**Hand-over after the visit: collaborative laser welding arm**

The customer makes sheet and tube frames in small batches and can't find enough welders. They want a collaborative arm that laser-welds beside people, on its own pedestal, with a wheeled laser cabinet. We expect to sell 300 a year. It is a middle-priced product: dearer than a hand-held welder, well below a robot cell.

**Work**
- The head can be set at any angle. Pointing down, it works at least 800 mm out, from the base axis to the last axis, over a 150° sector.
- 5 kg at the tool flange, head and hoses included.
- Every axis turns at 150°/s or more between welds. Repeatability ±0.1 mm.
- Weld procedures are written for a 1500 W source at 1064 nm, 1 mm steel filler wire from the customer's feeder, and argon at 0.1 bar.
- The spot must sweep at least 3 mm across the seam.

**Moving and fitting**
- Two people move the arm to another thick steel table within minutes, without tools. What they lift weighs 35 kg at most.
- The whole set weighs 200 kg at most.
- The cabinet passes a gap 500 mm wide and parks in a bay 900 mm deep and 900 mm high, cables and loose operating units aside.
- Tool side to ISO 9409-1-50-4-M6. The foot also fits their existing tables: four M8 and two 6 mm pins on a 132 mm circle.

**Site**
- 220 V single phase, 6 kW. No plant water.
- Fume, dust and spatter.

**Safety**
- The arm stays up when power fails and stops when it meets a person.
- Remote interlock to IEC 60825-1.
- No beam unless the head is at the work.

The designer's answer:

**What the arm has to hold**

A head that can be set at any angle, anywhere in its reach, means six axes. I put three parallel pitch axes after the base turn, then two more square to each other. The links are 445 and 385 mm and the wrist steps out 89.5 mm, so the last axis reaches 445 + 385 + 89.5 = 919.5 mm from the shoulder. That leaves room to work with the elbow bent.

The load is not at the flange. The head hangs beside the wrist so that its fibre and camera can rise past it, and its beam runs 140 mm aside of the last axis, with the middle of its body 104 mm below the flange. From J4 that is √(229.5² + 184.5²) = 295 mm at worst. With 5 kg there:

- J2: 49 N × 1.125 m = 55 N m, plus about 50 N m for the links by estimate.
- J3: 49 N × 0.68 m = 33 N m, plus about 17.
- J4: 49 N × 0.295 m = 14.4 N m, plus about 1.

**One joint in three sizes**

One joint size throughout would save drawings. But the large joint weighs about 5.3 kg against 1.2 kg for the small one, and three of them in the wrist would add 12 kg at some 0.85 m, or 100 N m at J2. So I build one layout in three sizes, with barrels of 120, 90 and 68 mm.

A planetary gear with 3 arcminutes of play would move the flange 0.8 mm at full reach, which rules it out for ±0.1 mm. I take strain wave reducers of 100 : 1 with their own crossed roller bearings, sizes 25, 20 and 14. A frameless motor at 3000 rpm then gives 30 rpm, or 180°/s. Rated torque is the lower of gear limit and motor: 1.6 N m × 100 × 0.75 = 120 N m for J1 and J2, 0.8 × 75 = 60 for J3, and 14 for the wrists, where the gear is the limit. Peaks are 156, 98 and 34 N m. J1's drive is held to 75, for the sake of the magnets under it.

Each motor has a spring-applied brake. At the output they hold 160, 90 and 32 N m, above the rated torque and below the gears' repeated peaks of 204, 107 and 36, so a stop slips the brake before it hurts the gear. The output encoder reads 19 bits: 2π × 920 / 524,288 = 0.011 mm at the last axis.

**Housings, links and joins**

The housings have a barrel, a side neck and a room for wires between them. Milling that from a block wastes most of it, so housings and links are A356 castings, aged to T6 and machined at the seats. The neck room is cored. The upper arm is 84 mm across at its waist with a 4 mm wall. A shoulder stop of about 180 N m gives 180,000 / 19,200 mm³ = 9 MPa there, against a fatigue strength of about 60 for A356-T6, so strength does not set the wall.

The foot, tool flange and most of the head are 6061, turned or milled, which needs no tooling at 300 a year. The caps are ABS with a 2.2 mm wall and 1° of draft for moulding.

Links join by a spigot in a socket, with ten radial countersunk screws and a key pin that allows one position only. A moulded rubber band covers the screws, and at turning joins its lip closes the 0.5 mm running gap against dust. Axial bolts that a key reaches from outside would need a flange outside the barrel, where it catches sleeves.

**Holding it down without tools**

Bolts need tools, and toe clamps need an edge at the right place. I use three switchable magnets of 1.8 kN on a three-armed aluminium adapter, 146 mm from the axis. One stands partly over holes in the top plate and keeps 88% of its pull. Tipping about the other two, it holds 0.88 × 1800 × 0.219 = 347 N m, against about 180 when J2's brake falls in. Against turning, at a friction of 0.2, they hold 0.2 × 5184 × 0.146 = 151 N m. J1's drive and brake are therefore both held to 75 N m, half of that: 7.7 A in the motor, and a weaker brake of 0.75 N m.

The pedestal is welded S235: a floor plate 560 mm square with anchor holes, a 160 × 6 mm square tube, four 12 mm gussets and a 12 mm top plate. The plates are laser cut and the tube sawn. Two area scanners are screwed to opposite corners of the floor plate, clear of the anchors. With J1 turned, the head could be driven down onto them, so the controller's zones keep it off them as off the pedestal.

**Wires inside, light and water outside**

All six joints at rated torque and full speed need 297 N m × 3.14 rad/s / 0.75 = 1.24 kW, or 26 A at 48 V; the supply gives 30. Two wires and a bus cable run from board to board through the hollow shafts. The largest bore is 13 mm. The fibre's plug is 22 mm across and stays on its source, so fibre, water, gas and head leads go outside in a slit 29 mm conduit on two strapped holders. A loop behind the shoulder gives J1 its slack, and the controller's zones keep J1 to 180° in all.

**The head**

A 75 mm collimator and a 150 mm focusing lens are folded by two mirrors. The wobble mirror turns about its incoming beam, so ±0.76° gives 2 × 150 × tan 0.76° = 4 mm across the seam. The copper tip is bored 5.4 mm at its mouth to pass that. The protective window sits in a sealed drawer that comes out by two screws, because spatter makes it the most-changed piece.

The wire guide sits in an insulating laminate bush. A 24 V circuit through wire and work must close before the beam is enabled, and must read open before each approach, so that a bridged bush is found. The liner's main bends are of 120 mm radius, so that 1 mm steel wire does not take a set.

**The cabinet**

With no plant water, a chiller goes in at the bottom, where its 34 kg keeps the cabinet steady. The 32 kg source stands on a shelf above it and the arm controller behind the door. The shell is 1.5 mm DC01, laser cut, bent, welded and powder coated, with a 3 mm floor pan and a 2 mm console. Air enters by floor slots and side louvres (0.082 m²) and leaves through 0.054 m² at the rear: 0.27 m³/s × 1.2 × 1005 × 15 K = 4.9 kW.

**Assembly and service**

Each joint is built and tested on the bench: stator, rotor, bearing plate and reducer from the output side, then brake, encoder and boards from the rear. The plugs are on top of the drive board under the cap, so from J1 to J6 the arm parts at a join once its band, ten screws and the plugs under the cap are off. Dowels and diamond pins bring the head back to its place. The cabinet's rear panel comes off past filler, level glass and drain.

**Check against the brief**

Four changes named below are still missing from the model that follows and hold up its release: J4's joint, a switch that senses whether the arm stands on its pedestal, a new place for the cabinet, and a laser screen.

- Any angle: the axes allow it; how far the conduit follows is to be tested. Reach 800 mm: met, 919.5 with the arm stretched at shoulder height. Sector 150°: missed with the cabinet where it is drawn. The controller's zones give 180, but at 800 mm out the cabinet stands in about 41 of them and leaves 139. It must stand further round, and the conduit's length must be worked out for that place; the conduit's slack at the zones' ends is to be tested.
- 5 kg: met in torque for J1 to J3; the tilting load on the reducers' bearings is still to be checked. For J4 it is met with the load's centre on the flange axis, up to about 160 mm out. A full 5 kg at the head's own place asks about 15 N m of a 14 N m gear, so that is missed as a lasting load. J4 must become a middle joint, whose 60 N m carry it, and the forearm's end and J5's neck must be widened to fit it. J2 and J3, with 15 and 10 N m to spare, and the weights then have to be reckoned again. J5 and J6 have shorter levers, 232 and 140 mm, and hold it there with about 12 and 7 N m of their 14. The head itself weighs about 2.5 kg and asks about 8.
- 150°/s: met on the pedestal, 180, but only while nobody is near and the arm does not point behind the cabinet. On another table the arm must stay slow, so it is missed there until scanners watch that place too. The supply limits the sum, so peak torque comes at less than full speed.
- ±0.1 mm: to be tested.
- Source, wire and argon: provided for; welds to be tested. Sweep 3 mm: met, 4.
- Move without tools: met by the levers; the time is to be tested. Lifted mass about 27.5 kg by estimate, plus the conduit's share, against 35.
- Set 200 kg: about 195 by estimate, with 2.4 for the scanners. The larger J4 and the laser screen named here and the chiller's water come on top. The margin is thin, so it must be reckoned with all three and weighed; if it is used up, the pedestal's plates must become lighter.
- Cabinet: met, about 420 × 805 × 795 mm over gland, filler and handles, against 500 × 900 × 900.
- Tool and foot patterns: met, with four M6 on 50 mm, and four M8 and two 6 mm pins on 132 mm.
- 220 V: met. 6 kW: a source that gives off 3 kW of heat at full beam would make 6.3 kW with the chiller's 1.8, before the arm's own share. The source is therefore specified as at least 40% efficient, which may cost more: 1.5 / 0.4 + 1.8 = 5.55 kW. That leaves 0.45 for the scanners and the arm, which moves slowly while the beam is on; whether they are enough must be measured. The 32 A breaker allows 7 kW.
- No plant water: met. Fume, dust and spatter: seals to be tested.
- Holding without power: met by the brakes of J2 to J6: 160 and 90 N m against about 105 and 50, then 32 each against about 15, 12 and 7. Stopping on contact (sensed from motor current and the two encoders), interlock (a two-channel socket at the cabinet's rear) and contact circuit: provided, to be tested. But at 180°/s the head on the stretched arm strikes at 3.14 × 1.125 = 3.5 m/s by J2 alone, and at up to 6.6 if J3 and J4 turn with it, before any stop can act. So the two scanners slow it before anyone comes within reach, to a speed that must still be found by measuring the force; moves between welds then take longer. Each sees 244° past the gussets, and together they see all round, but not behind the cabinet: while the arm points there it stays slow. Their leads unplug by hand, and without them it stays slow too. But if they stay plugged in while the arm stands on a table nearby, the scanners watch the empty pedestal and let it run fast among people. So a coded safety switch on the top plate, with its counterpart on the magnet adapter, must keep the arm slow whenever it is off the pedestal. Their fields reach up to 5.5 m and must be set from measured stopping times.
- Welding beside people: missed for their eyes. A 1500 W beam is class 4, and even its scattered light can blind. A screen for 1064 nm must be added round the work, with its door on the interlock, and eyewear prescribed for anyone inside.
- Middle price: not costed, which must be done before release; the two scanners will weigh on it.

The weakest margin is the magnets against turning. A large joint can peak at 156 N m against their 151, and when the arm is blocked the rotor's inertia takes nothing of it. That is why J1's drive and brake give only 75 N m, half the hold. The price is a longer stop: the stretched arm with 5 kg has about 10 kg m² by estimate, and the rotor adds 3 through the gear, so from 180°/s J1 needs 3.14 × 13 / 75 = 0.54 s and turns 49° further. The controller slows it that far ahead of its zones' ends. Oil, thick paint or thin plate lowers the hold, so each new table needs a pull test.

design.py (build123d, millimetres) builds the pieces and their assembly, and ends with product, the parts list, where each made piece names the folder of its shop programs. Its other words: bodies: what moves as one, the first standing still; joins: how the copies of a body hold; joints: a tree, each at 0 in the pose drawn; couples: gears, screws, belts and cables; cables: drawn only; order: each copy with the way it comes from, and how far; show: about six seconds of the product at work; stands: false if it is held, hung or bolted down; mounted: what a wall, door or bench holds; yearly: how many are made in a year; spec: the ratings, loads, sizes and flows of such a product; drives: what moves each axis; tools: tool points with their payload. Part 1 of 5:

FILE: design.py
"""Six-axis collaborative laser welding arm on a magnet base and pedestal, with its laser cabinet."""

import functools
import math
from collections import defaultdict, namedtuple
from types import SimpleNamespace as Sizes

from build123d import *


# ---------------------------------------------------------------- skeleton and pose
UPPER_ARM = 445  # J2 to J3
FOREARM = 385  # J3 to J4
FOREARM_SET_BACK = 63  # elbow socket to the forearm's axis
BASE_AT = (5, -26)  # J1 on the pedestal, with all three magnets inside the top plate's edge
BASE_TURN = -41  # the first magnet's arm
SHOULDER_TURN = 174  # the way that J2 points
UPPER_ARM_LEAN = 25.5  # back from upright
FOREARM_LEAN = 62  # forward from upright
HEAD_TURN = -12

# ---------------------------------------------------------------- fits
RUN_GAP = 0.5  # between two links that turn against each other
PILOT_PLAY = 0.04  # off a pilot's diameter
SOCKET_PLAY = 0.08  # off the spigot that joins two links
SPIGOT_RELIEF = 0.3  # a link's spigot ends so far short of its socket's floor, and seats on its shoulder alone
GLUE_PLAY = 0.05  # round a bonded ring
BEARING_FIT = 0.01  # k5 seat
BAND_STRETCH = 0.01  # of its bore; stretched on, it is flush with the barrel and its lip lies on the next housing's face
LEAD_IN = 0.5
EDGE_BREAK = 0.3  # on the cut edges of plates and panels that a hand meets, before they are coated
PIN_ROOM = 1  # under a dowel, where the reamer does not reach
HEAD_SUNK = 0.25  # countersunk heads lie so far under their face

# ISO metric screws: pitch, clearance hole, ISO 4762 head, its counterbore, ISO 10642 head, key
Thread = namedtuple("Thread", "pitch clear head counterbore sunk_head key")
METRIC = {2.5: Thread(0.45, 2.9, 4.5, 5, 5.6, 2), 3: Thread(0.5, 3.4, 5.5, 6, 6.72, 2.5), 4: Thread(0.7, 4.5, 7, 8, 8.96, 3),
          5: Thread(0.8, 5.5, 8.5, 10, 11.2, 4), 6: Thread(1, 6.6, 10, 11, 13.44, 5), 8: Thread(1.25, 9, 13, 14, 17.92, 6)}

# ---------------------------------------------------------------- joints
# A joint's z runs from its housing's output face to its cap, and its neck points along x. Screws are (thread, length, count).
# gear_nm: the mean and the repeated peak torque that the reducer's high-torque series allows; amps: the drive's current limit.
# Each brake holds more than the joint's rated torque and slips under the reducer's repeated peak. pin: the dowel or diamond pin that clocks a join; clip: thickness, groove (DIN 471).
# The castings come from the foundry aged to T6. Every screw in the arm is of class 12.9 (countersunk 10.9) and goes in with medium thread locker,
# but for the caps' screws and standoffs: liquid locker cracks ABS, so these have a dry nylon patch. The caps' screws are drawn to 0.15 N m (M3)
# and 0.08 N m (M2.5) over the patch's drag, which keeps under 10 MPa on the ABS. pad: the rubber between retainer and wires.
# nest: how far the rear bearing's hub stands in under the windings. It makes room for the elbow's stack, which gives 60 N m at 16 kPa in its air gap.
LARGE = Sizes(name="Large", d=120, wall=4.5, top=140, cap_edge=6, rim=(134, 104), neck_z=72, neck_out=73, neck_room=100,
              band=11, socket=108, radial=(4, 12, 10), flange_pcd=60, flange_screw=(5, 12, 10), pin=(4, 10),
              reducer=25, recess=112, case_pcd=102, case_screw=(4, 16, 12), case_flange=7, ring_d=92, output_d=72, pilot=90, seat_z=15, spline_end=43, teeth=12,
              plate=5, seal=(32, 4), bearing=("6805", 25, 37, 7), stator=85, stack=18, winding=6, rotor=54, rotor_bore=30, lead=2, lead_r=38.5, rear_wall=9, nest=0,
              clip=(1.2, 22), tube=16, tube_bore=13, brake=(70, 15), brake_pcd=60, brake_screw=(3, 30, 3), encoder=48,
              post_r=48, post=(3, 28, 10), pad=2, cap_screw=(3, 14, 3), board=104, board_hole=18, power_d=3.6, motor_y=36, plug_x=31,
              gear_nm=(140, 204), motor_nm=1.6, amps=16, brake_nm=1.6, brake_w=10, grams=(470, 490, 600, 45, 230, 640, 210, 330))
MIDDLE = Sizes(name="Middle", d=90, wall=4, top=105, cap_edge=5, rim=(99, 81), neck_z=53, neck_out=57, neck_room=72,
               band=9, socket=80, radial=(3, 10, 10), flange_pcd=46, flange_screw=(4, 10, 10), pin=(3, 8),
               reducer=20, recess=84, case_pcd=77, case_screw=(3, 12, 12), case_flange=6, ring_d=70, output_d=55, pilot=70, seat_z=11, spline_end=31, teeth=9,
               plate=4, seal=(26, 3), bearing=("6804", 20, 32, 7), stator=66, stack=16, winding=4, rotor=44, rotor_bore=24, lead=1.6, lead_r=29.5, rear_wall=9, nest=4,
               clip=(1.2, 17), tube=12, tube_bore=10, brake=(54, 11), brake_pcd=46, brake_screw=(3, 22, 3), encoder=37,
               post_r=35, post=(3, 22, 8), pad=2, cap_screw=(3, 8, 3), board=78, board_hole=16, power_d=3, motor_y=26, plug_x=20,
               gear_nm=(64, 107), motor_nm=0.8, amps=10, brake_nm=0.9, brake_w=7, grams=(210, 220, 250, 25, 110, 285, 130, 150))
SMALL = Sizes(name="Small", d=68, wall=3.5, top=93, cap_edge=4, rim=(84, 68), neck_z=44, neck_out=45, neck_room=51,
              band=7, socket=57, radial=(2.5, 8, 10), flange_pcd=30, flange_screw=(3, 8, 8), pin=(3, 8),
              reducer=14, recess=63, case_pcd=57, case_screw=(3, 10, 8), case_flange=5, ring_d=50, output_d=38, pilot=51, seat_z=9, spline_end=26, teeth=7,
              plate=3, seal=(21, 3), bearing=("6802", 15, 24, 5), stator=48, stack=12, winding=3, rotor=28, rotor_bore=18, lead=1.4, lead_r=21, rear_wall=7, nest=0,
              clip=(1, 12.4), tube=8, tube_bore=6.5, brake=(40, 9), brake_pcd=34, brake_screw=(2.5, 20, 3), encoder=27,
              post_r=26, post=(2.5, 20, 8), pad=3, cap_screw=(2.5, 8, 3), board=59, board_hole=11, power_d=2.2, motor_y=20, plug_x=15.5,
              gear_nm=(14, 36), motor_nm=0.25, amps=3.5, brake_nm=0.32, brake_w=5, grams=(100, 85, 120, 12, 40, 140, 35, 70))
SHOULDER_NECK_Z = 64  # J2 carries its neck nearer to its output than J1
BASE_NM = 75  # J1 holds no weight; its drive and its brake give half of what the magnets hold against turning
RATIO = 100
GEAR_EFFICIENCY = 0.75
TORQUE_PER_AMP = 0.13  # N m; 41 V of the 48 at 3000 rpm
OUTPUT_PILOT = 1.5  # the reducer's output stands so deep in the output flange
SHIELD = Sizes(deep=0.7, under=14, tip=0.5, reach=0.35, draft=2)  # cast into each barrel's back, so far under the rim; tip of the rim's height there, reach of the radius
CAP_WALL = 2.2
CAP_DRAFT = 1
BOARD_T = 1.6
RETAINER_T = 0.8
SHIM = Sizes(t=0.25, room=0.3)  # chosen to leave the rotor 0.05 of end float between the shoulders of housing and bearing plate
NOSE_PLAY = 0.02  # ground, in the wave generator
NOSE_FLAT = 0.45  # drives the wave generator
RING_LIP = 0.8  # each code ring stops with a lip on the end face of its shaft
KEY = Sizes(proud=2.5, play=0.04)  # a radial dowel in each spigot enters a slot in its socket, under the band
DIAMOND = Sizes(tight=0.025, play=0.03, land=1, flank=30)  # a pilot or a dowel centres each join; its diamond pin only clocks it, and is relieved toward that centre and away from it
GASKET = Sizes(t=1, room=0.7, inset=0.5)  # under each cap, whose bosses stop on the posts
BAND_LIP = Sizes(t=0.8, pressed=0.3)  # closes the running gap, and wipes greased on the next housing
GROMMET = Sizes(wall=1, flange=1.5)
TIE = Sizes(span=16, wide=2.5, t=0.8)  # lashes the wires to the retainer, so that they twist in the shaft and not at their plugs
CORD = 1.5  # of the O-rings
CORD_ROOM = 1.2  # squeezed by a fifth
PLATE_GAP = 0.2  # the reducer seats on its flange alone; an O-ring keeps the bearing plate on its shoulder and the grease in
HUB_WALL = 3  # round a nested rear bearing
POST_START = 60  # three posts carry board, retainer and cap
MOTOR_LEADS_AT = 90
LEAD_PITCH = 5
LEAD_HOLE = 7  # passes the motor's plug end first
BRAKE_LEAD_AT = 262
ENCODER_LEAD_AT = 225

for s in (LARGE, MIDDLE, SMALL):
    s.r = s.d / 2
    s.neck_r = s.r - 1
    s.groove_r = s.neck_r - 1.25  # under the band
    s.spigot_r = (s.socket - SOCKET_PLAY) / 2
    s.spigot_l = s.band - SPIGOT_RELIEF
    s.shaft, s.bearing_d, s.bearing_w = s.bearing[1:]
    s.shaft_end = s.shaft - 1
    s.shaft_flat = s.shaft_end / 2 - 0.7
    s.nose = s.shaft - 2  # carries the wave generator
    s.nose_flat = s.nose / 2 - NOSE_FLAT
    s.journal = s.shaft - 3  # runs in the inner seal
    s.shaft_bore = s.tube + 2
    s.cup = s.reducer * 2.54
    s.generator_z = s.spline_end - 1 - s.teeth
    s.clip_z = s.generator_z - s.clip[0]
    s.journal_z = (s.seat_z + 1.5, s.clip_z - 1.3)
    s.inner_seal = (s.journal + 6, s.seal[1])
    s.front_bearing_z = s.spline_end + s.seal[1] + 1
    s.stack_z = s.front_bearing_z + s.bearing_w + s.winding // 3
    s.winding_end = s.stack_z + s.stack + s.winding
    s.wall_z = s.winding_end + 1 - s.nest
    s.brake_z = s.wall_z + s.rear_wall
    s.encoder_z = s.brake_z + s.brake[1] + 0.5
    s.reader_z = s.encoder_z + 4.5
    s.tail_z = s.encoder_z + 1.6 - RING_LIP
    s.board_z = s.brake_z + s.post[1]
    s.retainer_z = s.board_z + BOARD_T + s.post[2]
    s.rated = min(s.gear_nm[0], round(s.motor_nm * RATIO * GEAR_EFFICIENCY))
    s.peak = min(s.gear_nm[1], round(s.amps * TORQUE_PER_AMP * RATIO * GEAR_EFFICIENCY))
    s.o_ring = s.pilot - 4
    s.chamber = s.d - 2 * s.wall
    s.rim_slope = math.degrees(math.atan2(s.rim[0] - s.rim[1], s.d))
    s.lead_hole_r = s.stator / 2 - 1.7 - LEAD_HOLE / 2
    s.board_flat = s.board / 2 - 2  # the motor's leads come up past it
    s.tie_x = -s.board_hole / 2 - 5

# ---------------------------------------------------------------- foot, links, tool flange
FOOT_D = 156
FOOT_H = 63
FOOT_RIM = 16
FOOT_FLARE_R = 48
FOOT_PCD = 132  # four M8 and two pins
FOOT_SCOOP = (85, 26.5)  # how far out, radius
FOOT_PIN = (6, 16)
FOOT_PIN_HOLE = 6.1
FOOT_SOCKET_Z = -42
FOOT_SOCKET_FACE = 64
FOOT_SOCKET_THREAD = 20
FOOT_SPOT_R = 14
FOOT_COVER = Sizes(d=119, t=1.5, recess=120, deep=5, rebate=106, gasket_bore=96, pcd=112, screw=(3, 6, 6))  # shuts the sole; it seats on metal, with its gasket in a rebate
PLUG_Z = 6
UPPER_ARM_L = UPPER_ARM - LARGE.neck_out - MIDDLE.neck_out
UPPER_ARM_WAIST = (42, 100, 245)  # radius, from, to
UPPER_ARM_FLARES = (303, 1200)  # radii of the two flares
LINK_WALL = 4
FOREARM_BEND_R = FOREARM_SET_BACK - MIDDLE.band
FOREARM_BEND_END_R = 40
FOREARM_L = FOREARM - SMALL.neck_out
SPIGOT_WALL = 8
FOREARM_END_BORE = 43
TOOL_L = 36
TOOL_FACE = Sizes(d=63, pcd=50, thread=6, recess=31.5, pin=6, t=10)  # ISO 9409-1-50-4-M6
TOOL_ROOM = 50
TOOL_GROOVE = (66, -26, -24.5)  # round the flange, under its ports: diameter, from, to
TOOL_PORT_Z = -14
TOOL_PORTS = {"Teach button": (44, 10), "Tool socket": (-46, 8)}  # angle from the front, thread
TOOL_PORT_FACE = 31
TOOL_FUSE = Sizes(size=(16, 9, 6), at=(0, 12))  # on the floor of the flange's room

UP = (Align.CENTER, Align.CENTER, Align.MIN)
DOWN = (Align.CENTER, Align.CENTER, Align.MAX)
Arc = namedtuple("Arc", "r z radius")  # reached along an arc; a positive radius turns left


def eased(points):
    """Corners given as (r, z, c) become chamfers of c."""
    out = []
    for k, p in enumerate(points):
        if len(p) == 3 and not isinstance(p, Arc):
            for q in (points[k - 1], points[(k + 1) % len(points)]):
                run = math.dist(p[:2], q[:2])
                out.append((p[0] + (q[0] - p[0]) * p[2] / run, p[1] + (q[1] - p[1]) * p[2] / run))
        else:
            out.append(p)
    return out


def half_section(points):
    """The sketch that is revolved about z."""
    points = eased(points)
    with BuildSketch(Plane.XZ) as sketch:
        with BuildLine():
            for a, b in zip(points, points[1:] + points[:1]):
                if isinstance(b, Arc):
                    RadiusArc(a[:2], b[:2], -b.radius)
                else:
                    Line(a[:2], b[:2])
        make_face()
    return sketch.sketch


def turned(points):
    with BuildPart() as part:
        revolve(half_section(points), Axis.Z)
    return part.part


def ring(outer, inner, z0, z1, edge=0):
    corner = (edge,) if edge else ()
    return turned([(inner / 2, z0), (outer / 2, z0, *corner), (outer / 2, z1, *corner), (inner / 2, z1)])


def angles(count, start=0):
    return [start + k * 360 / count for k in range(count)]


def polar(radius, angle):
    return radius * math.cos(math.radians(angle)), radius * math.sin(math.radians(angle))


def circle_of(pcd, count, start=0):
    return [polar(pcd / 2, a) for a in angles(count, start)]


def radial(angle, radius, z):
    """On a cylinder, with z pointing outward."""
    return Rot(0, 0, angle) * Pos(radius, 0, z) * Rot(0, 90, 0)


def at_height(points, z):
    return [(x, y, z) for x, y in points]


def thread_depth(screw, grip):
    """Tapped depth for a screw that first passes through grip."""
    return math.ceil(screw[1] - grip + 1.5 * METRIC[screw[0]].pitch)


def radial_places(s, radius):
    """The radial screws under a band, in the frame of the socket's mouth."""
    return [radial(a, radius, -s.band / 2) for a in angles(s.radial[2], 180 / s.radial[2])]


def key_place(s):
    """Where the key pin leaves its spigot, in the frame of the socket's mouth."""
    return radial(0, s.spigot_r, -s.band / 2)


def key_slot_size(s):
    """Width and depth."""
    return s.pin[0] + KEY.play, (s.band + s.pin[0]) / 2 + 0.3


def key_hole(s, through=False):
    depth = s.pin[1] - KEY.proud + (3 if through else PIN_ROOM)
    return key_place(s) * Solid.make_cylinder(s.pin[0] / 2, depth + 1, Plane.XY.offset(-depth))


@functools.cache
def socket_holes(name):
    """Countersunk holes round a socket, and the slot for the key pin."""
    s = SIZES[name]
    m, (wide, deep) = METRIC[s.radial[0]], key_slot_size(s)
    mouth = m.sunk_head / 2 + HEAD_SUNK
    hole = turned([(0, 1), (mouth, 1), (mouth, 0), (m.clear / 2, m.clear / 2 - mouth), (m.clear / 2, -6), (0, -6)])
    slot = Solid.make_box(s.groove_r - s.socket / 2 + 2, wide, deep + 1, Plane((s.socket / 2 - 1, -wide / 2, -deep)))
    return Compound([slot, *[place * Rot(0, 0, 40) * hole for place in radial_places(s, s.groove_r)]])


def spigot_depth(s):
    return thread_depth(s.radial, s.groove_r - HEAD_SUNK - s.socket / 2)


def spigot_holes(s, depth, through=False):
    """Tapped holes round a spigot and the seat of its key pin, in the frame of the socket's mouth."""
    return Compound([key_hole(s, through), *[place * Solid.make_cylinder(s.radial[0] / 2, depth + 1, Plane.XY.offset(-depth)) for place in radial_places(s, s.socket / 2)]])


def socket_section(s, room):
    """From the band's shoulder over the mouth to the socket's floor."""
    return [(s.groove_r, -s.band), (s.groove_r, 0), (s.socket / 2, 0, LEAD_IN), (s.socket / 2, -s.band), (room / 2, -s.band)]


SIZES = {s.name: s for s in (LARGE, MIDDLE, SMALL)}


# ---------------------------------------------------------------- standard parts
@functools.cache
def make_cap_screw(d, length):
    m = METRIC[d]
    with BuildPart() as screw:
        Cylinder(m.head / 2, d, align=UP)
        Cylinder(d / 2, length, align=DOWN)
        with BuildSketch(Plane.XY.offset(d)):
            RegularPolygon(m.key / 2, 6, major_radius=False)
        extrude(amount=-0.55 * d, mode=Mode.SUBTRACT)
    return screw.part


@functools.cache
def make_sunk_screw(d, length):
    m = METRIC[d]
    with BuildPart() as screw:
        revolve(half_section([(0, 0), (m.sunk_head / 2, 0), (d / 2, (d - m.sunk_head) / 2), (d / 2, -length), (0, -length)]), Axis.Z)
        with BuildSketch():
            RegularPolygon(m.key * 0.4, 6, major_radius=False)
        extrude(amount=-0.45 * d, mode=Mode.SUBTRACT)
    return screw.part


def make_dowel(d, length):
    return turned([(0, 0), (d / 2, 0, 0.4), (d / 2, length, 0.4), (0, length)])


def make_diamond_pin(d, length):
    """The round shank lies under z = 0; the head bears with two lands, which face along y."""
    k, half, shank = DIAMOND, length / 2, (d + DIAMOND.tight) / 2
    r = (d - k.play) / 2
    tip = math.sqrt(r ** 2 - (k.land / 2) ** 2) + k.land / 2 / math.tan(math.radians(k.flank))
    waist = tip * math.tan(math.radians(k.flank))
    with BuildPart() as pin:
        revolve(half_section([(0, 0), (r, 0), (r, half, LEAD_IN), (0, half)]), Axis.Z)
        with BuildSketch():
            Polygon((waist, 0), (0, tip), (-waist, 0), (0, -tip), align=None)
        extrude(amount=half, mode=Mode.INTERSECT)
        revolve(half_section([(0, -half), (shank, -half, 0.4), (shank, 0), (0, 0)]), Axis.Z)
    return pin.part


def make_o_ring(bore):
    with BuildPart() as o_ring:
        Torus((bore + CORD) / 2, CORD / 2)
    return o_ring.part


def make_nut(d, across, high, collar=0):
    """With a collar, a nylon-insert nut."""
    with BuildPart() as nut:
        with BuildSketch():
            RegularPolygon(across / 2, 6, major_radius=False)
        extrude(amount=high)
        Cylinder(0.47 * across, high + collar, align=UP)
        Hole(d / 2)
    return nut.part


def post_threads(d, length):
    """Lengths of a standoff's stud and of its full inside thread; 3 at least are left for the tap's lead, the drill's point and the stud's root."""
    return 2 * d, min(2 * d, length - 3)


def make_standoff(d, length):
    stud, hole = post_threads(d, length)
    with BuildPart() as post:
        with BuildSketch():
            RegularPolygon((d + 2.5) / 2, 6, major_radius=False)
        extrude(amount=length)
        Cylinder(d / 2, stud, align=DOWN)
        with Locations((0, 0, length)):
            Hole(d / 2, hole)
    return post.part


def ball_race(s, gap):
    r, w = s.shaft / 2 + 0.16 * (s.bearing_d - s.shaft) + gap, s.bearing_w
    return [(r, 0.3 * w), (r - 0.4, 0.4 * w), (r - 0.4, 0.6 * w), (r, 0.7 * w)]


def make_bearing_inner(s):
    race = ball_race(s, 0)
    return turned([(s.shaft / 2, 0), (race[0][0], 0), *race, (race[0][0], s.bearing_w), (s.shaft / 2, s.bearing_w)])


def make_bearing_outer(s):
    race = ball_race(s, 0.05)[::-1]
    land, w = s.bearing_d / 2 - 0.16 * (s.bearing_d - s.shaft), s.bearing_w
    return turned([(land, 0), (s.bearing_d / 2, 0), (s.bearing_d / 2, w), (land, w), (land, w - 0.3), (race[0][0], w - 0.3), *race, (race[0][0], 0.3), (land, 0.3)])


# ---------------------------------------------------------------- joint housings
def neck_frame(s, neck_z):
    """The socket's mouth, with z pointing out of the neck."""
    return Pos(s.neck_out, 0, neck_z) * Rot(0, 90, 0)


def rim_plane(s, gap=0):
    """The housing's slanted rim, or with gap the cap's edge over it."""
    return Plane(Pos(0, 0, sum(s.rim) / 2 + gap / math.cos(math.radians(s.rim_slope))) * Rot(0, -s.rim_slope, 0))


def neck_blend(s, neck_z):
    """The neck from the band's shoulder to the barrel, which it meets in a blend that is widest on the flanks."""
    turns = [2 * math.pi * k / 48 for k in range(48)]

    def spot(a, t):
        y, z = s.neck_r * math.sin(a), neck_z + s.neck_r * math.cos(a)
        run = s.r * (0.04 + 0.22 * math.sin(a) ** 2)
        round_barrel = math.asin(y / s.r) + 0.8 * run * math.sin(a) ** 3 / s.r
        start, corner = Vector(s.neck_out - s.band, y, z), Vector(math.sqrt(s.r ** 2 - y ** 2), y, z)
        end = Vector((s.r - 0.35) * math.cos(round_barrel), (s.r - 0.35) * math.sin(round_barrel), z + run * math.cos(a))
        return start * (1 - t) ** 2 + corner * 2 * t * (1 - t) + end * t * t

    def loop(points):
        return Wire([Edge.make_spline(points, periodic=True, parameters=list(range(len(turns) + 1)))])

    loops = [loop([spot(a, k / 5) for a in turns]) for k in range(6)]
    buried = loop([Vector(-s.r / 2, s.r / 2 * math.sin(a), neck_z + s.r / 2 * math.cos(a)) for a in turns])
    faces = [*Shell.make_loft(loops).faces(), *Shell.make_loft([loops[-1], buried], True).faces(), Face(loops[0]), Face(buried)]
    return Solid(Shell(faces)).fix()


def shield(s):
    """The shallow recess on the barrel's back."""
    top = lambda x: sum(s.rim) / 2 + x * math.tan(math.radians(s.rim_slope)) - SHIELD.under
    corner_x = (SHIELD.reach - 1) * s.r
    corner, tip = Vector(corner_x, top(corner_x)), Vector(-s.r, SHIELD.tip * s.rim[1])
    outside = tip + (tip - corner) / 4
    with BuildPart() as recess:
        with BuildSketch(Plane.XZ):
            Polygon(corner, (outside.X, top(outside.X)), outside, align=None)
        extrude(amount=s.r, both=True, taper=-SHIELD.draft)
        Cylinder(s.r - SHIELD.deep, s.top, align=UP, mode=Mode.SUBTRACT)
    return recess.part


def housing_bores(s):
    """(diameter, down to z) from the output face: reducer flange, reducer pilot, stator, windings, rear bearing, shaft."""
    return [(s.recess, s.seat_z), (s.pilot, s.spline_end + s.plate), (s.stator + GLUE_PLAY, s.stack_z + s.stack), (s.stator - 3, s.wall_z),
            (s.bearing_d, s.wall_z + s.bearing_w + SHIM.room), (s.bearing_d - 4, s.brake_z)]


def winding_groove(s):
    """Round the rear bearing's hub: outside, inside, from, to."""
    return s.stator - 3, s.bearing_d + 2 * HUB_WALL, s.wall_z, s.wall_z + s.nest


def neck_room(s, neck_z):
    """The cored room of the neck, round the sleeve that holds the stator."""
    case_end = s.seat_z + s.case_screw[1] + 1
    sleeve = [(0, 0), (s.r - 2, 0), (s.r - 2, case_end), (s.pilot / 2 + s.wall, case_end + 8), (s.pilot / 2 + s.wall, s.brake_z + 2), (0, s.brake_z + 2)]
    with BuildPart() as room:
        with Locations(neck_frame(s, neck_z)):
            Cylinder(s.neck_room / 2, s.neck_out - 0.3 * s.d, align=DOWN)
        revolve(half_section(sleeve), Axis.Z, mode=Mode.SUBTRACT)
    return room.part


def housing(s, neck_z):
    bore, z = [(0, 0)], 0
    for k, (d, end) in enumerate(housing_bores(s)):
        bore += [(d / 2, z, LEAD_IN) if k in (1, 2, 4) else (d / 2, z), (d / 2, end)]
        z = end
    bore += [(s.chamber / 2, z), (s.chamber / 2, s.top), (0, s.top)]
    with BuildPart() as part:
        Cylinder(s.r, s.top, align=UP, rotation=(0, 0, 180))
        add(shield(s), mode=Mode.SUBTRACT)
        add(neck_blend(s, neck_z))
        with Locations(neck_frame(s, neck_z)):
            Cylinder(s.groove_r, s.band + 1, align=DOWN)
        split(bisect_by=rim_plane(s), keep=Keep.BOTTOM)
        revolve(half_section(bore), Axis.Z, mode=Mode.SUBTRACT)
        if s.nest:
            add(ring(*winding_groove(s)), mode=Mode.SUBTRACT)
        add(neck_room(s, neck_z), mode=Mode.SUBTRACT)
        with Locations(neck_frame(s, neck_z)):
            add(turned([(0, 0), (s.socket / 2 + LEAD_IN, 0), (s.socket / 2, -LEAD_IN), (s.socket / 2, -s.band), (0, -s.band)]), mode=Mode.SUBTRACT)
            add(socket_holes(s.name), mode=Mode.SUBTRACT)
        with Locations(*at_height(circle_of(s.case_pcd, s.case_screw[2], 180 / s.case_screw[2]), s.seat_z)):
            Cylinder(s.case_screw[0] / 2, thread_depth(s.case_screw, s.case_flange), align=UP, mode=Mode.SUBTRACT)
        with Locations(*at_height(circle_of(s.brake_pcd, 3, POST_START), s.brake_z)):
            Hole(s.brake_screw[0] / 2, s.rear_wall)
        with Locations(*at_height(circle_of(2 * s.post_r, 3, POST_START), s.brake_z)):
            Hole(s.post[0] / 2, 2 * s.post[0] + 1)
        with Locations((*polar(s.lead_hole_r, MOTOR_LEADS_AT), s.brake_z)):
            Hole(LEAD_HOLE / 2, s.rear_wall)
    return part.part


def make_base_housing():
    return housing(LARGE, LARGE.neck_z)


def make_shoulder_housing():
    return housing(LARGE, SHOULDER_NECK_Z)


def make_elbow_housing():
    return housing(MIDDLE, MIDDLE.neck_z)


def make_wrist_housing():
    return housing(SMALL, SMALL.neck_z)


# ---------------------------------------------------------------- caps and bands
def cap_dome(s, wall=0):
    """The cap's outside, or with wall the room in it; both run on past the seam."""
    low, top, edge = s.rim[1] - 8, s.top - wall, s.cap_edge - wall
    lean = math.tan(math.radians(CAP_DRAFT))
    r = s.r - wall - (top - edge - s.rim[1]) * lean
    return turned([(0, low), (s.r - wall + 8 * lean, low), (r, top - edge), Arc(r - edge, top, edge), (0, top)])


def cap_bosses(s):
    m, foot = METRIC[s.cap_screw[0]], s.retainer_z + RETAINER_T
    r, ceiling = m.clear / 2 + 1.6, s.top - CAP_WALL + 0.1
    boss = turned([(0, foot), (r - 0.3, foot), (r, ceiling - 0.8), Arc(r + 0.8, ceiling, -0.8), (0, ceiling)])
    return Compound([Pos(x, y) * boss for x, y in circle_of(2 * s.post_r, 3, POST_START)])


def cap_holes(s):
    m, foot = METRIC[s.cap_screw[0]], s.retainer_z + RETAINER_T
    mouth = m.sunk_head / 2 + HEAD_SUNK
    hole = turned([(0, s.top), (mouth, s.top), (m.clear / 2 + 0.1, s.top - mouth + m.clear / 2 + 0.1), (m.clear / 2, foot), (0, foot)])
    return Compound([Pos(x, y) * hole for x, y in circle_of(2 * s.post_r, 3, POST_START)])


def make_cap(s):
    with BuildPart() as cap:
        add(cap_dome(s))
        add(cap_dome(s, CAP_WALL), mode=Mode.SUBTRACT)
        split(bisect_by=rim_plane(s, GASKET.room), keep=Keep.TOP)
        add(cap_bosses(s))
        add(cap_holes(s), mode=Mode.SUBTRACT)
    return cap.part


def gasket_outline(s):
    stretch = (s.d - s.wall) * (1 / math.cos(math.radians(s.rim_slope)) - 1)
    with BuildSketch() as gasket:
        SlotCenterToCenter(stretch, s.d - 2 * GASKET.inset)
        SlotCenterToCenter(stretch, s.chamber - GASKET.inset, mode=Mode.SUBTRACT)
    return gasket.sketch


def make_gasket(s):
    return flat(gasket_outline(s), GASKET.t)


def band_section(s):
    r, inner, lip = s.r - 0.5, s.groove_r * (1 - BAND_STRETCH), RUN_GAP + BAND_LIP.pressed
    return [(inner, -s.band), (r, -s.band, 0.4), (r, lip, 0.2), (r - BAND_LIP.t, lip), (r - BAND_LIP.t, -0.2), (inner, -0.2)]


def make_band(s):
    return turned(band_section(s))


# ---------------------------------------------------------------- reducer, sold as one unit with its crossed roller bearing
# The gear sets have the sizes 25, 20 and 14; their slim cases are a gear maker's special for such arms
def roller_race(s, gap):
    r, z, half = s.output_d / 2 + gap, s.seat_z / 2, s.seat_z / 5
    return [(r, z - half), (r + half, z), (r, z + half)]


def make_roller_outer(s):
    r, step = s.output_d / 2 + 0.1, s.seat_z - s.case_flange
    with BuildPart() as part:
        revolve(half_section([(r, 0.5), *roller_race(s, 0.1), (r, s.seat_z), (s.recess / 2 - 0.2, s.seat_z), (s.recess / 2 - 0.2, step), (s.ring_d / 2, step), (s.ring_d / 2, 0.5)]), Axis.Z)
        with Locations(*circle_of(s.case_pcd, s.case_screw[2], 180 / s.case_screw[2])):
            Hole(METRIC[s.case_screw[0]].clear / 2)
    return part.part


def flange_grip(s):
    return s.band - OUTPUT_PILOT - s.flange_screw[0] - 0.2


def flange_pin(s):
    """The diamond pin that clocks the output flange, between two of its screws, with x pointing outward."""
    return Rot(0, 0, 180 / s.flange_screw[2]) * Pos(s.flange_pcd / 2, 0)


def make_roller_inner(s):
    face, r = -RUN_GAP - OUTPUT_PILOT, s.output_d / 2
    with BuildPart() as part:
        revolve(half_section([(s.tube / 2 + 0.5, face), (r, face, LEAD_IN), *roller_race(s, 0), (r, s.seat_z), (s.tube / 2 + 0.5, s.seat_z)]), Axis.Z)
        with Locations(*at_height(circle_of(s.flange_pcd, s.flange_screw[2]), face)):
            Cylinder(s.flange_screw[0] / 2, thread_depth(s.flange_screw, flange_grip(s)), align=UP, mode=Mode.SUBTRACT)
        with Locations(flange_pin(s) * Pos(0, 0, face)):
            Cylinder(s.pin[0] / 2, s.pin[1] / 2 + PIN_ROOM, align=UP, mode=Mode.SUBTRACT)
    return part.part


def make_circular_spline(s):
    r, room, teeth = (s.pilot - 0.02) / 2, s.output_d / 2 + 0.5, s.cup / 2 + 0.1
    end = s.spline_end - PLATE_GAP
    return turned([(room, s.seat_z), (r, s.seat_z), (r, end, LEAD_IN), (teeth, end), (teeth, s.generator_z), (room, s.generator_z - 1)])


def make_flexspline(s):
    """Its boss holds the inner seal, which keeps the grease out of the hollow rotor shaft."""
    z, r, boss, (seat, w) = s.seat_z, s.cup / 2, s.cup / 4 + 2, s.inner_seal
    return turned([(s.tube / 2 + 0.5, z), (boss, z), (boss, z + 1), (r, z + 1), (r, s.spline_end - 1), (r - 0.7, s.spline_end - 1),
                   (r - 0.7, z + 1.6), (boss, z + 1.6), (boss, z + w + 1.3), (seat / 2, z + w + 1.3, 0.3), (seat / 2, z + 1), (s.tube / 2 + 0.5, z + 1)])


def flatted_bore(d, flat_at):
    """Takes an end of the rotor shaft, with its flat."""
    with BuildSketch() as bore:
        Circle(d / 2)
        with Locations((flat_at + 0.02, 0)):
            Rectangle(2, d, align=(Align.MIN, Align.CENTER), mode=Mode.SUBTRACT)
    return bore.sketch


def make_wave_generator(s):
    with BuildPart() as cam:
        with BuildSketch(Plane.XY.offset(s.generator_z)):
            Ellipse(s.cup / 2 - 0.75, s.cup / 2 - 0.75 - s.cup / RATIO)
            add(flatted_bore(s.nose, s.nose_flat), mode=Mode.SUBTRACT)
            with Locations(*circle_of(s.nose + 9, 2, 90)):
                Circle(1.5, mode=Mode.SUBTRACT)  # M3, for a puller
        extrude(amount=s.teeth)
    return cam.part


def make_circlip(s):
    t, groove = s.clip
    with BuildPart() as clip:
        with BuildSketch():
            with Locations((0.4, 0)):
                Circle(groove / 2 + 2)
            with Locations((-groove / 2 - 1.6, 0)):
                RectangleRounded(3.6, 7, 1)
            Circle(groove / 2, mode=Mode.SUBTRACT)
            Rectangle(groove, 1.2, align=(Align.MAX, Align.CENTER), mode=Mode.SUBTRACT)
            with Locations((-groove / 2 - 2, -2), (-groove / 2 - 2, 2)):
                Circle(0.8, mode=Mode.SUBTRACT)
        extrude(amount=t)
    return clip.part


# ---------------------------------------------------------------- motor, brake, encoders
def make_stator(s):
    gap_r, out, z0, z1 = s.rotor / 2 + 0.5, s.stator / 2 - 2, s.stack_z, s.stack_z + s.stack
    coil = max(gap_r + 1, s.bearing_d / 2 + 3.5)
    with BuildPart() as stator:
        revolve(half_section([(gap_r, z0), (coil, z0), (coil, z0 - s.winding, 0.8), (out, z0 - s.winding, 0.3), (out, z0), (s.stator / 2, z0), (s.stator / 2, z1),
                              (out, z1), (out, z1 + s.winding, 0.3), (coil, z1 + s.winding, 0.8), (coil, z1), (gap_r, z1)]), Axis.Z)
        with Locations((0, 0, z0)), PolarLocations(gap_r, 12):
            Box(2, 1.2, s.stack, align=UP, mode=Mode.SUBTRACT)
    return stator.part


def make_rotor(s):
    return ring(s.rotor, s.rotor_bore, s.stack_z, s.stack_z + s.stack)


def make_brake_body(s):
    (d, h), z = s.brake, s.brake_z
    hub, disc = s.shaft_end / 2 + 2.5, s.brake_pcd / 2 - 2.5
    with BuildPart() as body:
        revolve(half_section([(hub, z), (d / 2, z), (d / 2, z + h), (hub, z + h), (hub, z + 3.6), (disc, z + 3.6), (disc, z + 1.4), (hub, z + 1.4)]), Axis.Z)
        with Locations(*at_height(circle_of(s.brake_pcd, 3, POST_START), z + h)):
            Hole(METRIC[s.brake_screw[0]].clear / 2, h)
    return body.part


def make_brake_disc(s):
    with BuildPart() as disc:
        with Locations((0, 0, s.brake_z + 1.5)):
            Cylinder(s.brake_pcd / 2 - 3, 2, align=UP)
            Cylinder(s.shaft_end / 2 + 2, s.brake[1] - 3, align=UP)
        extrude(flatted_bore(s.shaft_end, s.shaft_flat), amount=s.top, mode=Mode.SUBTRACT)
    return disc.part


def make_motor_code_ring(s):
    """A puller takes it under the bevel of its rim."""
    r, z, hub, bore = s.encoder / 2, s.encoder_z, s.shaft_end / 2 + 2, s.shaft_bore / 2
    with BuildPart() as part:
        revolve(half_section([(bore, z - 1.5), (hub, z - 1.5), (hub, z), (r, z, 1), (r, z + 4), (r - 3.5, z + 4), (r - 3.5, z + 1.6), (bore, z + 1.6)]), Axis.Z)
        extrude(flatted_bore(s.shaft_end, s.shaft_flat), amount=s.tail_z, mode=Mode.SUBTRACT)
    return part.part


def make_output_code_ring(s):
    """A puller takes it by the groove in its hub."""
    r, z, bore, top = s.encoder / 2 - 4.5, s.encoder_z + 2.1, s.tube / 2, s.reader_z + BOARD_T
    hub = bore + 1.5
    return turned([(bore, z, 0.3), (r, z), (r, z + 1.9), (hub - 0.6, z + 1.9), (hub - 0.6, top - 1), (hub, top - 1), (hub, top), (s.tube_bore / 2, top, 0.4), (s.tube_bore / 2, top - RING_LIP), (bore, top - RING_LIP)])


def make_reader(s):
    foot = s.brake_z + s.brake[1]
    with BuildPart() as reader:
        add(ring(s.brake[0], s.tube + 4.5, s.reader_z, s.reader_z + BOARD_T))
        with Locations(*at_height(circle_of(s.brake_pcd, 3, POST_START), foot)):
            Cylinder(2.6, s.reader_z - foot, align=UP)
            Hole(METRIC[s.brake_screw[0]].clear / 2)
    return reader.part


def make_lip_seal(shaft, d, w):
    r = shaft / 2
    return turned([(r, 0), (r + 1, 0), (r + 1, w - 1), (d / 2 - 1, w - 1), (d / 2 - 1, 0), (d / 2, 0), (d / 2, w), (r + 0.5, w), (r, 1)])


def make_shim(s):
    return ring(s.bearing_d - 0.1, s.bearing_d - 4, 0, SHIM.t)


def make_tail_bush(s):
    return ring(s.shaft_bore, s.tube + 0.02, s.tail_z - 10, s.tail_z, 0.3)


# ---------------------------------------------------------------- turned pieces of a joint
def rotor_shaft_section(s):
    nose, end, seat, bore = (s.nose - NOSE_PLAY) / 2, (s.shaft_end - 0.02) / 2, (s.shaft + BEARING_FIT) / 2, s.shaft_bore / 2
    collar, rotor, (start, land) = s.rotor_bore / 2 + 1, (s.rotor_bore - GLUE_PLAY) / 2, s.journal_z
    front, rear = s.spline_end - 1, s.wall_z + s.bearing_w
    return [(bore, start), (s.journal / 2, start, 0.4), (s.journal / 2, land), (nose, land + LEAD_IN), (nose, front), (seat, front, 0.3), (seat, s.front_bearing_z + s.bearing_w),
            (collar, s.front_bearing_z + s.bearing_w), (collar, s.stack_z), (rotor, s.stack_z), (rotor, s.wall_z, 0.3), (seat, s.wall_z),
            (seat, rear, 0.3), (end, rear), (end, s.tail_z, 0.3), (bore, s.tail_z, 0.3)]


def shaft_flats(s):
    """From, to and distance from the axis, for the wave generator and for the brake."""
    return [(s.journal_z[1], s.spline_end - 1, s.nose_flat), (s.brake_z + 1, s.tail_z, s.shaft_flat)]


def clip_groove(s):
    """Diameter, from, to."""
    return s.clip[1], s.clip_z - 0.1, s.generator_z


def make_rotor_shaft(s):
    with BuildPart() as shaft:
        revolve(half_section(rotor_shaft_section(s)), Axis.Z)
        add(ring(s.shaft, *clip_groove(s)), mode=Mode.SUBTRACT)
        for z0, z1, flat_at in shaft_flats(s):
            with Locations((flat_at, 0, z0)):
                Box(2, s.shaft_end, z1 - z0, align=(Align.MIN, Align.CENTER, Align.MIN), mode=Mode.SUBTRACT)
    return shaft.part


def bearing_plate_section(s):
    z, r, hub, end = s.spline_end, (s.pilot - PILOT_PLAY) / 2, s.bearing_d / 2 + 2.5, s.front_bearing_z + s.bearing_w
    seal, lip = s.seal[0] / 2, s.seal[0] / 2 - 0.7
    rebate = z + CORD_ROOM - PLATE_GAP
    return [(seal, z, 0.3), (s.o_ring / 2, z), (s.o_ring / 2, rebate), (r, rebate), (r, z + s.plate, LEAD_IN), (hub, z + s.plate), (hub, end, 0.3), (s.bearing_d / 2, end, LEAD_IN),
            (s.bearing_d / 2, s.front_bearing_z), (lip, s.front_bearing_z), (lip, z + s.seal[1]), (seal, z + s.seal[1])]


def make_bearing_plate(s):
    return turned(bearing_plate_section(s))


def output_flange_section(s):
    """In the frame of the socket that it plugs into."""
    r, pilot, t = s.spigot_r, (s.output_d + 0.02) / 2, s.band
    return [(s.tube / 2 + 2.25, -t), (r, -t, LEAD_IN), (r, 0, 0.3), (pilot, 0, 0.3), (pilot, -OUTPUT_PILOT), (s.tube / 2 + 0.5, -OUTPUT_PILOT),
            (s.tube / 2 + 0.5, -t + 1.5, 0.3), (s.tube / 2 + 2.25, -t + 1.5)]


def make_output_flange(s):
    m = METRIC[s.flange_screw[0]]
    with BuildPart() as flange:
        revolve(half_section(output_flange_section(s)), Axis.Z)
        with Locations(*at_height(circle_of(s.flange_pcd, s.flange_screw[2]), -s.band)):
            Cylinder(m.counterbore / 2, s.flange_screw[0] + 0.2, align=UP, mode=Mode.SUBTRACT)
            Hole(m.clear / 2)
        with Locations(flange_pin(s)):
            Hole(s.pin[0] / 2)
        add(spigot_holes(s, spigot_depth(s)), mode=Mode.SUBTRACT)
    return flange.part


def cable_tube_section(s):
    """The hollow output shaft, in the same frame as its flange."""
    r, seat, bore, end = (s.tube - PILOT_PLAY) / 2, (s.tube + 1 - PILOT_PLAY) / 2, s.tube_bore / 2, s.reader_z + BOARD_T - RING_LIP + RUN_GAP
    return [(bore, -s.band, 0.8), (s.tube / 2 + 2, -s.band), (s.tube / 2 + 2, -s.band + 1.5), (seat, -s.band + 1.5), (seat, -OUTPUT_PILOT, 0.3), (r, -OUTPUT_PILOT), (r, end, 0.3), (bore, end)]


def make_cable_tube(s):
    return turned(cable_tube_section(s))


# ---------------------------------------------------------------- drive board and cable retainer
def board_outline(s):
    """Round, with a hole for the cables that come up the shaft, and notches for those that go down."""
    with BuildSketch() as board:
        Circle(s.board / 2)
        Circle(s.board_hole / 2, mode=Mode.SUBTRACT)
        with Locations((s.board / 2, 0)):
            RectangleRounded(2 * (s.board / 2 - board_notch(s)), 16, 2, mode=Mode.SUBTRACT)
        with Locations(Rot(0, 0, MOTOR_LEADS_AT) * Pos(s.board_flat, 0)):
            Rectangle(s.board, s.board, align=(Align.MIN, Align.CENTER), mode=Mode.SUBTRACT)
        with Locations(*[polar(s.board / 2, a) for a in (BRAKE_LEAD_AT, ENCODER_LEAD_AT)]):
            Circle(3.5, mode=Mode.SUBTRACT)
        with Locations(*circle_of(2 * s.post_r, 3, POST_START)):
            Circle((s.post[0] + 0.2) / 2, mode=Mode.SUBTRACT)
    return board.sketch


def board_notch(s):
    return s.chamber / 2 - 3.5 * s.power_d - 1


def make_drive_board(s):
    with BuildPart() as board:
        extrude(board_outline(s), amount=BOARD_T)
        for name, x, y, turn in board_sockets(s).values():
            with Locations(Pos(x, y, BOARD_T) * Rot(0, 0, turn)), Locations(*socket_pins(name)):
                Hole(SOCKETS[name].hole / 2, BOARD_T)
    return board.part


def retainer_outline(s):
    with BuildSketch() as plate:
        Circle(s.board_hole / 2 + 3)
        with Locations((s.tie_x, 0)):
            RectangleRounded(TIE.wide + 4, TIE.span, 1)
        for a in angles(3, POST_START):
            with Locations(Rot(0, 0, a) * Pos(s.post_r / 2, 0)):
                SlotCenterToCenter(s.post_r, 7)
        Circle(s.board_hole / 2, mode=Mode.SUBTRACT)
        with Locations(*circle_of(2 * s.post_r, 3, POST_START)):
            Circle(METRIC[s.post[0]].clear / 2, mode=Mode.SUBTRACT)
    return plate.sketch


def make_retainer(s):
    with BuildPart() as retainer:
        extrude(retainer_outline(s), amount=RETAINER_T)
    return retainer.part


def make_grommet(s):
    g, r = GROMMET, s.board_hole / 2
    low, high = -g.wall, BOARD_T + g.wall
    return turned([(r - g.wall, low, 0.6), (r + g.flange, low), (r + g.flange, 0), (r, 0), (r, BOARD_T), (r + g.flange, BOARD_T), (r + g.flange, high), (r - g.wall, high, 0.6)])


def make_cable_tie(s):
    """Round the retainer, whose underside is at z = 0, and the pad and wires beneath it; its head lies at the side."""
    room = s.pad + max(s.power_d, BUS_D) + 0.2
    with BuildPart() as tie:
        with BuildSketch(Plane.YZ):
            with Locations((0, (RETAINER_T - room) / 2)):
                RectangleRounded(TIE.span + 2 * TIE.t, RETAINER_T + room + 2 * TIE.t, TIE.t)
                Rectangle(TIE.span, RETAINER_T + room, mode=Mode.SUBTRACT)
        extrude(amount=TIE.wide / 2, both=True)
        with Locations((0, TIE.span / 2, RETAINER_T)):
            Box(TIE.wide + 1.5, 2.5, 3, align=(Align.CENTER, Align.MIN, Align.MAX))
    return tie.part


def make_wire_pad(thickness):
    return flat(RectangleRounded(TIE.wide + 3.5, TIE.span, 1), thickness)


def make_tool_fuse():
    return flat(RectangleRounded(*TOOL_FUSE.size[:2], 1), TOOL_FUSE.size[2])


# ---------------------------------------------------------------- foot, links, tool flange
def foot_section():
    s, k, seat = LARGE, FOOT_COVER, FOOT_COVER.deep - FOOT_H
    return [(s.neck_room / 2, seat + GASKET.room), (k.rebate / 2, seat + GASKET.room), (k.rebate / 2, seat), (k.recess / 2, seat), (k.recess / 2, -FOOT_H, 0.3),
            (FOOT_D / 2, -FOOT_H, LEAD_IN), (FOOT_D / 2, FOOT_RIM - FOOT_H), Arc(s.r, -s.band, -FOOT_FLARE_R), *socket_section(s, s.neck_room)]


def foot_cover_holes():
    return circle_of(FOOT_COVER.pcd, FOOT_COVER.screw[2], 180 / FOOT_COVER.screw[2])


def foot_cover_outline():
    with BuildSketch() as cover:
        Circle(FOOT_COVER.d / 2)
        with Locations(*foot_cover_holes()):
            Circle(METRIC[FOOT_COVER.screw[0]].clear / 2, mode=Mode.SUBTRACT)
    return cover.sketch


def make_foot_cover():
    return flat(foot_cover_outline(), FOOT_COVER.t)


def foot_gasket_outline():
    with BuildSketch() as gasket:
        Circle((FOOT_COVER.rebate - GASKET.inset) / 2)
        Circle(FOOT_COVER.gasket_bore / 2, mode=Mode.SUBTRACT)
    return gasket.sketch


def make_foot_gasket():
    return flat(foot_gasket_outline(), GASKET.t)


def make_foot():
    m = METRIC[8]
    with BuildPart() as foot:
        revolve(half_section(foot_section()), Axis.Z)
        with Locations(*at_height(circle_of(2 * FOOT_SCOOP[0], 4, 45), FOOT_RIM - FOOT_H + 2)):
            Cylinder(FOOT_SCOOP[1], FOOT_H, align=UP, mode=Mode.SUBTRACT)
        with Locations(*at_height(circle_of(FOOT_PCD, 4, 45), FOOT_RIM - FOOT_H + 2)):
            CounterBoreHole(m.clear / 2, m.counterbore / 2, 8.5)
        with Locations(*at_height(circle_of(FOOT_PCD, 2, 90), -FOOT_H)):
            Cylinder(FOOT_PIN_HOLE / 2, FOOT_PIN[1] / 2 + 1, align=UP, mode=Mode.SUBTRACT)
        with Locations(*at_height(foot_cover_holes(), FOOT_COVER.deep - FOOT_H)):
            Cylinder(FOOT_COVER.screw[0] / 2, thread_depth(FOOT_COVER.screw, FOOT_COVER.t), align=UP, mode=Mode.SUBTRACT)
        with Locations(radial(180, FOOT_SOCKET_FACE, FOOT_SOCKET_Z)):
            Cylinder(FOOT_SPOT_R, 20, align=UP, mode=Mode.SUBTRACT)
            Hole(FOOT_SOCKET_THREAD / 2, 20)
        add(socket_holes(LARGE.name), mode=Mode.SUBTRACT)
    return foot.part


def upper_arm_skin(wall=0):
    r, z0, z1 = UPPER_ARM_WAIST
    return [(LARGE.neck_r - wall, 0), Arc(r - wall, z0, -UPPER_ARM_FLARES[0]), (r - wall, z1), Arc(MIDDLE.neck_r - wall, UPPER_ARM_L, -UPPER_ARM_FLARES[1])]

def upper_arm_room():
    r, z0, z1 = UPPER_ARM_WAIST
    low, high = LARGE.socket / 2 - SPIGOT_WALL - 1, MIDDLE.socket / 2 - SPIGOT_WALL
    return [(high, UPPER_ARM_L + MIDDLE.spigot_l), (high, UPPER_ARM_L - 2), (r - LINK_WALL, UPPER_ARM_L - 24), (r - LINK_WALL, z0), (r - LINK_WALL + 2, z0 * 0.64), (low, z0 * 0.3), (low, -LARGE.spigot_l)]


def make_upper_arm():
    low, high, end = LARGE.spigot_r, MIDDLE.spigot_r, UPPER_ARM_L + MIDDLE.spigot_l
    with BuildPart() as arm:
        revolve(half_section([(low, -LARGE.spigot_l, LEAD_IN), (low, 0), *upper_arm_skin(), (high, UPPER_ARM_L), (high, end, LEAD_IN), *upper_arm_room()]), Axis.Z)
        add(spigot_holes(LARGE, SPIGOT_WALL + 3, True), mode=Mode.SUBTRACT)
        with Locations(on_bottom(0, 0, UPPER_ARM_L)):
            add(spigot_holes(MIDDLE, SPIGOT_WALL + 2, True), mode=Mode.SUBTRACT)
    return arm.part


FOREARM_END = Pos(FOREARM_L, 0, -FOREARM_SET_BACK) * Rot(0, -90, 0)  # the mouth of J4's socket
FOREARM_TUBE = Pos(0, 0, -FOREARM_SET_BACK) * Rot(0, 90, 0)  # z along the straight tube, from the elbow's axis


def forearm_radius(x):
    return FOREARM_BEND_END_R + (SMALL.neck_r - FOREARM_BEND_END_R) * (x - FOREARM_BEND_R) / (FOREARM_L - FOREARM_BEND_R)


def forearm_bend(r0, r1):
    """A quarter turn from the elbow socket into the tube."""
    with BuildPart() as bend:
        for k in range(9):
            with BuildSketch(Pos(FOREARM_BEND_R, 0, -MIDDLE.band) * Rot(0, -90 * k / 8, 0) * Pos(-FOREARM_BEND_R, 0, 0)):
                Circle(r0 + (r1 - r0) * k / 8)
        loft()
    return bend.part


def forearm_room():
    x0, x1, bore = FOREARM_BEND_R, FOREARM_L - 20, FOREARM_END_BORE / 2
    tube = [(0, x0), (forearm_radius(x0) - LINK_WALL, x0), (forearm_radius(x1) - LINK_WALL, x1), (bore, FOREARM_L - 2), (bore, FOREARM_L + SMALL.spigot_l), (0, FOREARM_L + SMALL.spigot_l)]
    return [forearm_bend(MIDDLE.neck_room / 2 + 1, FOREARM_BEND_END_R - LINK_WALL), FOREARM_TUBE * turned(tube)]


def make_forearm():
    spigot, end = SMALL.spigot_r, FOREARM_L + SMALL.spigot_l
    tube = [(0, FOREARM_BEND_R), (FOREARM_BEND_END_R, FOREARM_BEND_R), (SMALL.neck_r, FOREARM_L), (spigot, FOREARM_L), (spigot, end, LEAD_IN), (0, end)]
    with BuildPart() as arm:
        add(forearm_bend(MIDDLE.neck_r, FOREARM_BEND_END_R))
        add(FOREARM_TUBE * turned(tube))
        for room in forearm_room():
            add(room, mode=Mode.SUBTRACT)
        revolve(half_section(socket_section(MIDDLE, 0)[:-1]), Axis.Z)
        add(socket_holes(MIDDLE.name), mode=Mode.SUBTRACT)
        with Locations(FOREARM_END):
            add(spigot_holes(SMALL, SPIGOT_WALL + 1, True), mode=Mode.SUBTRACT)
    return arm.part


def tool_flange_section():
    s, f, floor = SMALL, TOOL_FACE, TOOL_FACE.t - TOOL_L
    return [(0, 6 - TOOL_L), (f.recess / 2, 6 - TOOL_L), (f.recess / 2, -TOOL_L, LEAD_IN), (f.d / 2, -TOOL_L, LEAD_IN), (f.d / 2, 3 - TOOL_L), (s.r - 0.5, 3 - TOOL_L, LEAD_IN),
            (s.r - 0.5, -s.band), *socket_section(s, TOOL_ROOM), (TOOL_ROOM / 2, floor + 4), (0, floor + 4)]


def tool_port(name):
    return radial(TOOL_PORTS[name][0] - 90, TOOL_PORT_FACE, TOOL_PORT_Z - 1)


def make_tool_flange():
    f = TOOL_FACE
    with BuildPart() as flange:
        revolve(half_section(tool_flange_section()), Axis.Z)
        add(ring(SMALL.d, *TOOL_GROOVE), mode=Mode.SUBTRACT)
        with Locations(*at_height(circle_of(f.pcd, 4, 45), -TOOL_L)):
            Cylinder(f.thread / 2, f.t - 1, align=UP, mode=Mode.SUBTRACT)
        with Locations((0, f.pcd / 2, -TOOL_L)):
            Cylinder(f.pin / 2, 7, align=UP, mode=Mode.SUBTRACT)
        for name, (_, thread) in TOOL_PORTS.items():
            with Locations(tool_port(name)):
                Cylinder(thread / 2 + 1.5, 4, align=UP, mode=Mode.SUBTRACT)
                Hole(thread / 2, 9)
        add(socket_holes(SMALL.name), mode=Mode.SUBTRACT)
    return flange.part


def make_panel_part(thread, length, head, high, bore=0):
    """A round socket or button that screws into a wall."""
    top = [(bore / 2, high), (bore / 2, high - 1.5), (0, high - 1.5)] if bore else [(0, high)]
    return turned([(0, -length), (thread / 2, -length), (thread / 2, 0), (head / 2, 0), (head / 2, high, 0.4), *top])


def make_base_socket():
    r = FOOT_SOCKET_THREAD / 2
    return turned([(0, -12), (r, -12), (r, 0), (13, 0), (13, PLUG_Z), (r, PLUG_Z), (r, PLUG_Z + 8, 0.6), (0, PLUG_Z + 8)])


def make_base_plug():
    with BuildPart() as plug:
        Cylinder(12, 16, align=UP)
        Hole(FOOT_SOCKET_THREAD / 2, 9)
        with BuildSketch(Plane.XY.offset(16)):
            with Locations((-8, 0)):
                RectangleRounded(42, 44, 3)
        extrude(amount=58)
        with BuildSketch(Plane.XY.offset(74)):
            RectangleRounded(26, 56, 3)
        extrude(amount=22)
    return plug.part


# The sockets on a drive board: depth, width, height, number, pitch and holes of the pins, amps. A socket's mouth is at its origin and faces x; each kind has a key of its own.
# A joint's harness is threaded through its shaft and pinned on the bench. Its free end goes through the neck of the next housing to the
# sockets under that cap, so a joint comes off by its plugs, and none has to pass a shaft. A socket and its plug are drawn as one
Socket = namedtuple("Socket", "deep wide high poles pitch hole amps")
SOCKETS = {"Power socket": Socket(10, 10.5, 5.2, 2, 5, 2.1, 30), "Wrist power socket": Socket(6.5, 7.6, 4, 2, 3.5, 1.4, 15),
           "Signal socket": Socket(4.5, 7, 4, 4, 1.5, 0.6, 2), "Brake socket": Socket(4.5, 6, 3.2, 2, 2, 0.6, 2),
           "Encoder socket": Socket(4.5, 8.4, 3.2, 5, 1.5, 0.6, 1), "Motor socket": Socket(5, 2 * LEAD_PITCH + 4, 4.5, 3, LEAD_PITCH, 1.5, 20)}
BUS_D = 2.4
LEAD_D = 1.2  # brake and encoder leads


def board_sockets(s):
    """Role: piece, x, y, the way that it faces. All stand on top of the board, open to a finger when the cap is off."""
    power = "Wrist power socket" if s is SMALL else "Power socket"
    y, bus_y, outer, edge = SOCKETS[power].wide / 2 - 1.3, -SOCKETS["Signal socket"].wide / 2 - 1.6, board_notch(s) - 0.5, s.board / 2 - 6.5
    return {"shaft power": (power, -s.plug_x, y, 0), "shaft bus": ("Signal socket", -s.plug_x, bus_y, 0), "neck power": (power, outer, y, 0), "neck bus": ("Signal socket", outer, bus_y, 0),
            "brake": ("Brake socket", *polar(edge, BRAKE_LEAD_AT), BRAKE_LEAD_AT), "encoder": ("Encoder socket", *polar(edge, ENCODER_LEAD_AT), ENCODER_LEAD_AT),
            "motor": ("Motor socket", *polar(s.motor_y + SOCKETS["Motor socket"].deep / 2, MOTOR_LEADS_AT), MOTOR_LEADS_AT)}


def socket_pins(name):
    k = SOCKETS[name]
    return [(-k.deep / 2, k.pitch * ((k.poles - 1) / 2 - n)) for n in range(k.poles)]


def make_socket(name):
    deep, wide, high = SOCKETS[name][:3]
    with BuildPart() as socket:
        Box(deep, wide, high, align=(Align.MAX, Align.CENTER, Align.MIN))
        with Locations((0, 0, high)):
            Box(deep / 2, wide / 4, 0.4, align=(Align.MAX, Align.CENTER, Align.MAX), mode=Mode.SUBTRACT)
    return socket.part


# ---------------------------------------------------------------- pedestal and magnet base
FLOOR_PLATE = Sizes(side=560, t=10, corner=25, hole=14, pitch=255)  # M12 anchors
TOP_PLATE = Sizes(side=340, t=12, corner=20, hole=14, holes=(118, 144), spare=((91, 118), (104, 100)))
PEDESTAL_H = 325
COLUMN = Sizes(side=160, wall=6, corner=15, h=PEDESTAL_H - FLOOR_PLATE.t - TOP_PLATE.t)
GUSSET = Sizes(t=12, foot=157, head=84, snipe=8)
VENT_D = 12  # lets the closed column breathe while it is welded
SCANNER = Sizes(out=247, d=100, high=130, window=(82, 110), foot=(80, 140, 4), screws=(50, 120), screw=(6, 12), lead_z=20)  # out: from the column's axis
SCANNER_PLACES = [Rot(0, 0, turn) * Pos(SCANNER.out, 0, FLOOR_PLATE.t) for turn in (135, 315)]  # each sees 244 degrees past the gussets, so the two see all round; at the other corners the bending shoulder would bring the head down on one
ADAPTER = Sizes(t=30, lift=10, apex=88, root=84, reach=170, cheek=8, bore=96, inside_r=6.5)
MAGNET = Sizes(r=146, long=68, wide=42, high=40, corner=13, cap=14, screws=(-20, 14), screw=(5, 16, 4))
LEVER = Sizes(stem=15, high=27, d=15, long=86)
FOOT_BOLT = (8, 25, 4)


def floor_plate_outline():
    p = FLOOR_PLATE
    with BuildSketch() as plate:
        RectangleRounded(p.side, p.side, p.corner)
        with Locations(*[(i * p.pitch, k * p.pitch) for i in (-1, 0, 1) for k in (-1, 0, 1) if i or k]):
            Circle(p.hole / 2, mode=Mode.SUBTRACT)
        Circle(VENT_D / 2, mode=Mode.SUBTRACT)
        with PolarLocations(SCANNER.out, 2, 135), GridLocations(*SCANNER.screws, 2, 2):
            Circle(SCANNER.screw[0] / 2, mode=Mode.SUBTRACT)  # tapped
    return plate.sketch


def top_plate_outline():
    p = TOP_PLATE
    near, far = p.holes
    with BuildSketch() as plate:
        RectangleRounded(p.side, p.side, p.corner)
        with PolarLocations(0, 4), Locations((near, near), (near, far + 2), (far + 2, near)):
            Circle(p.hole / 2, mode=Mode.SUBTRACT)
        with Locations(*p.spare):
            Circle(p.hole / 2, mode=Mode.SUBTRACT)
    return plate.sketch


def gusset_outline():
    g, h = GUSSET, COLUMN.h
    with BuildSketch() as plate:
        Polygon((g.snipe, 0), (g.foot, 0), (g.head, h), (g.snipe, h), (0, h - g.snipe), (0, g.snipe), align=None)
    return plate.sketch


def flat(outline, thickness):
    with BuildPart() as plate:
        extrude(outline, amount=thickness)
    return plate.part


def make_floor_plate():
    return flat(floor_plate_outline(), FLOOR_PLATE.t)


def make_top_plate():
    return flat(top_plate_outline(), TOP_PLATE.t)


def make_gusset():
    return flat(gusset_outline(), GUSSET.t)
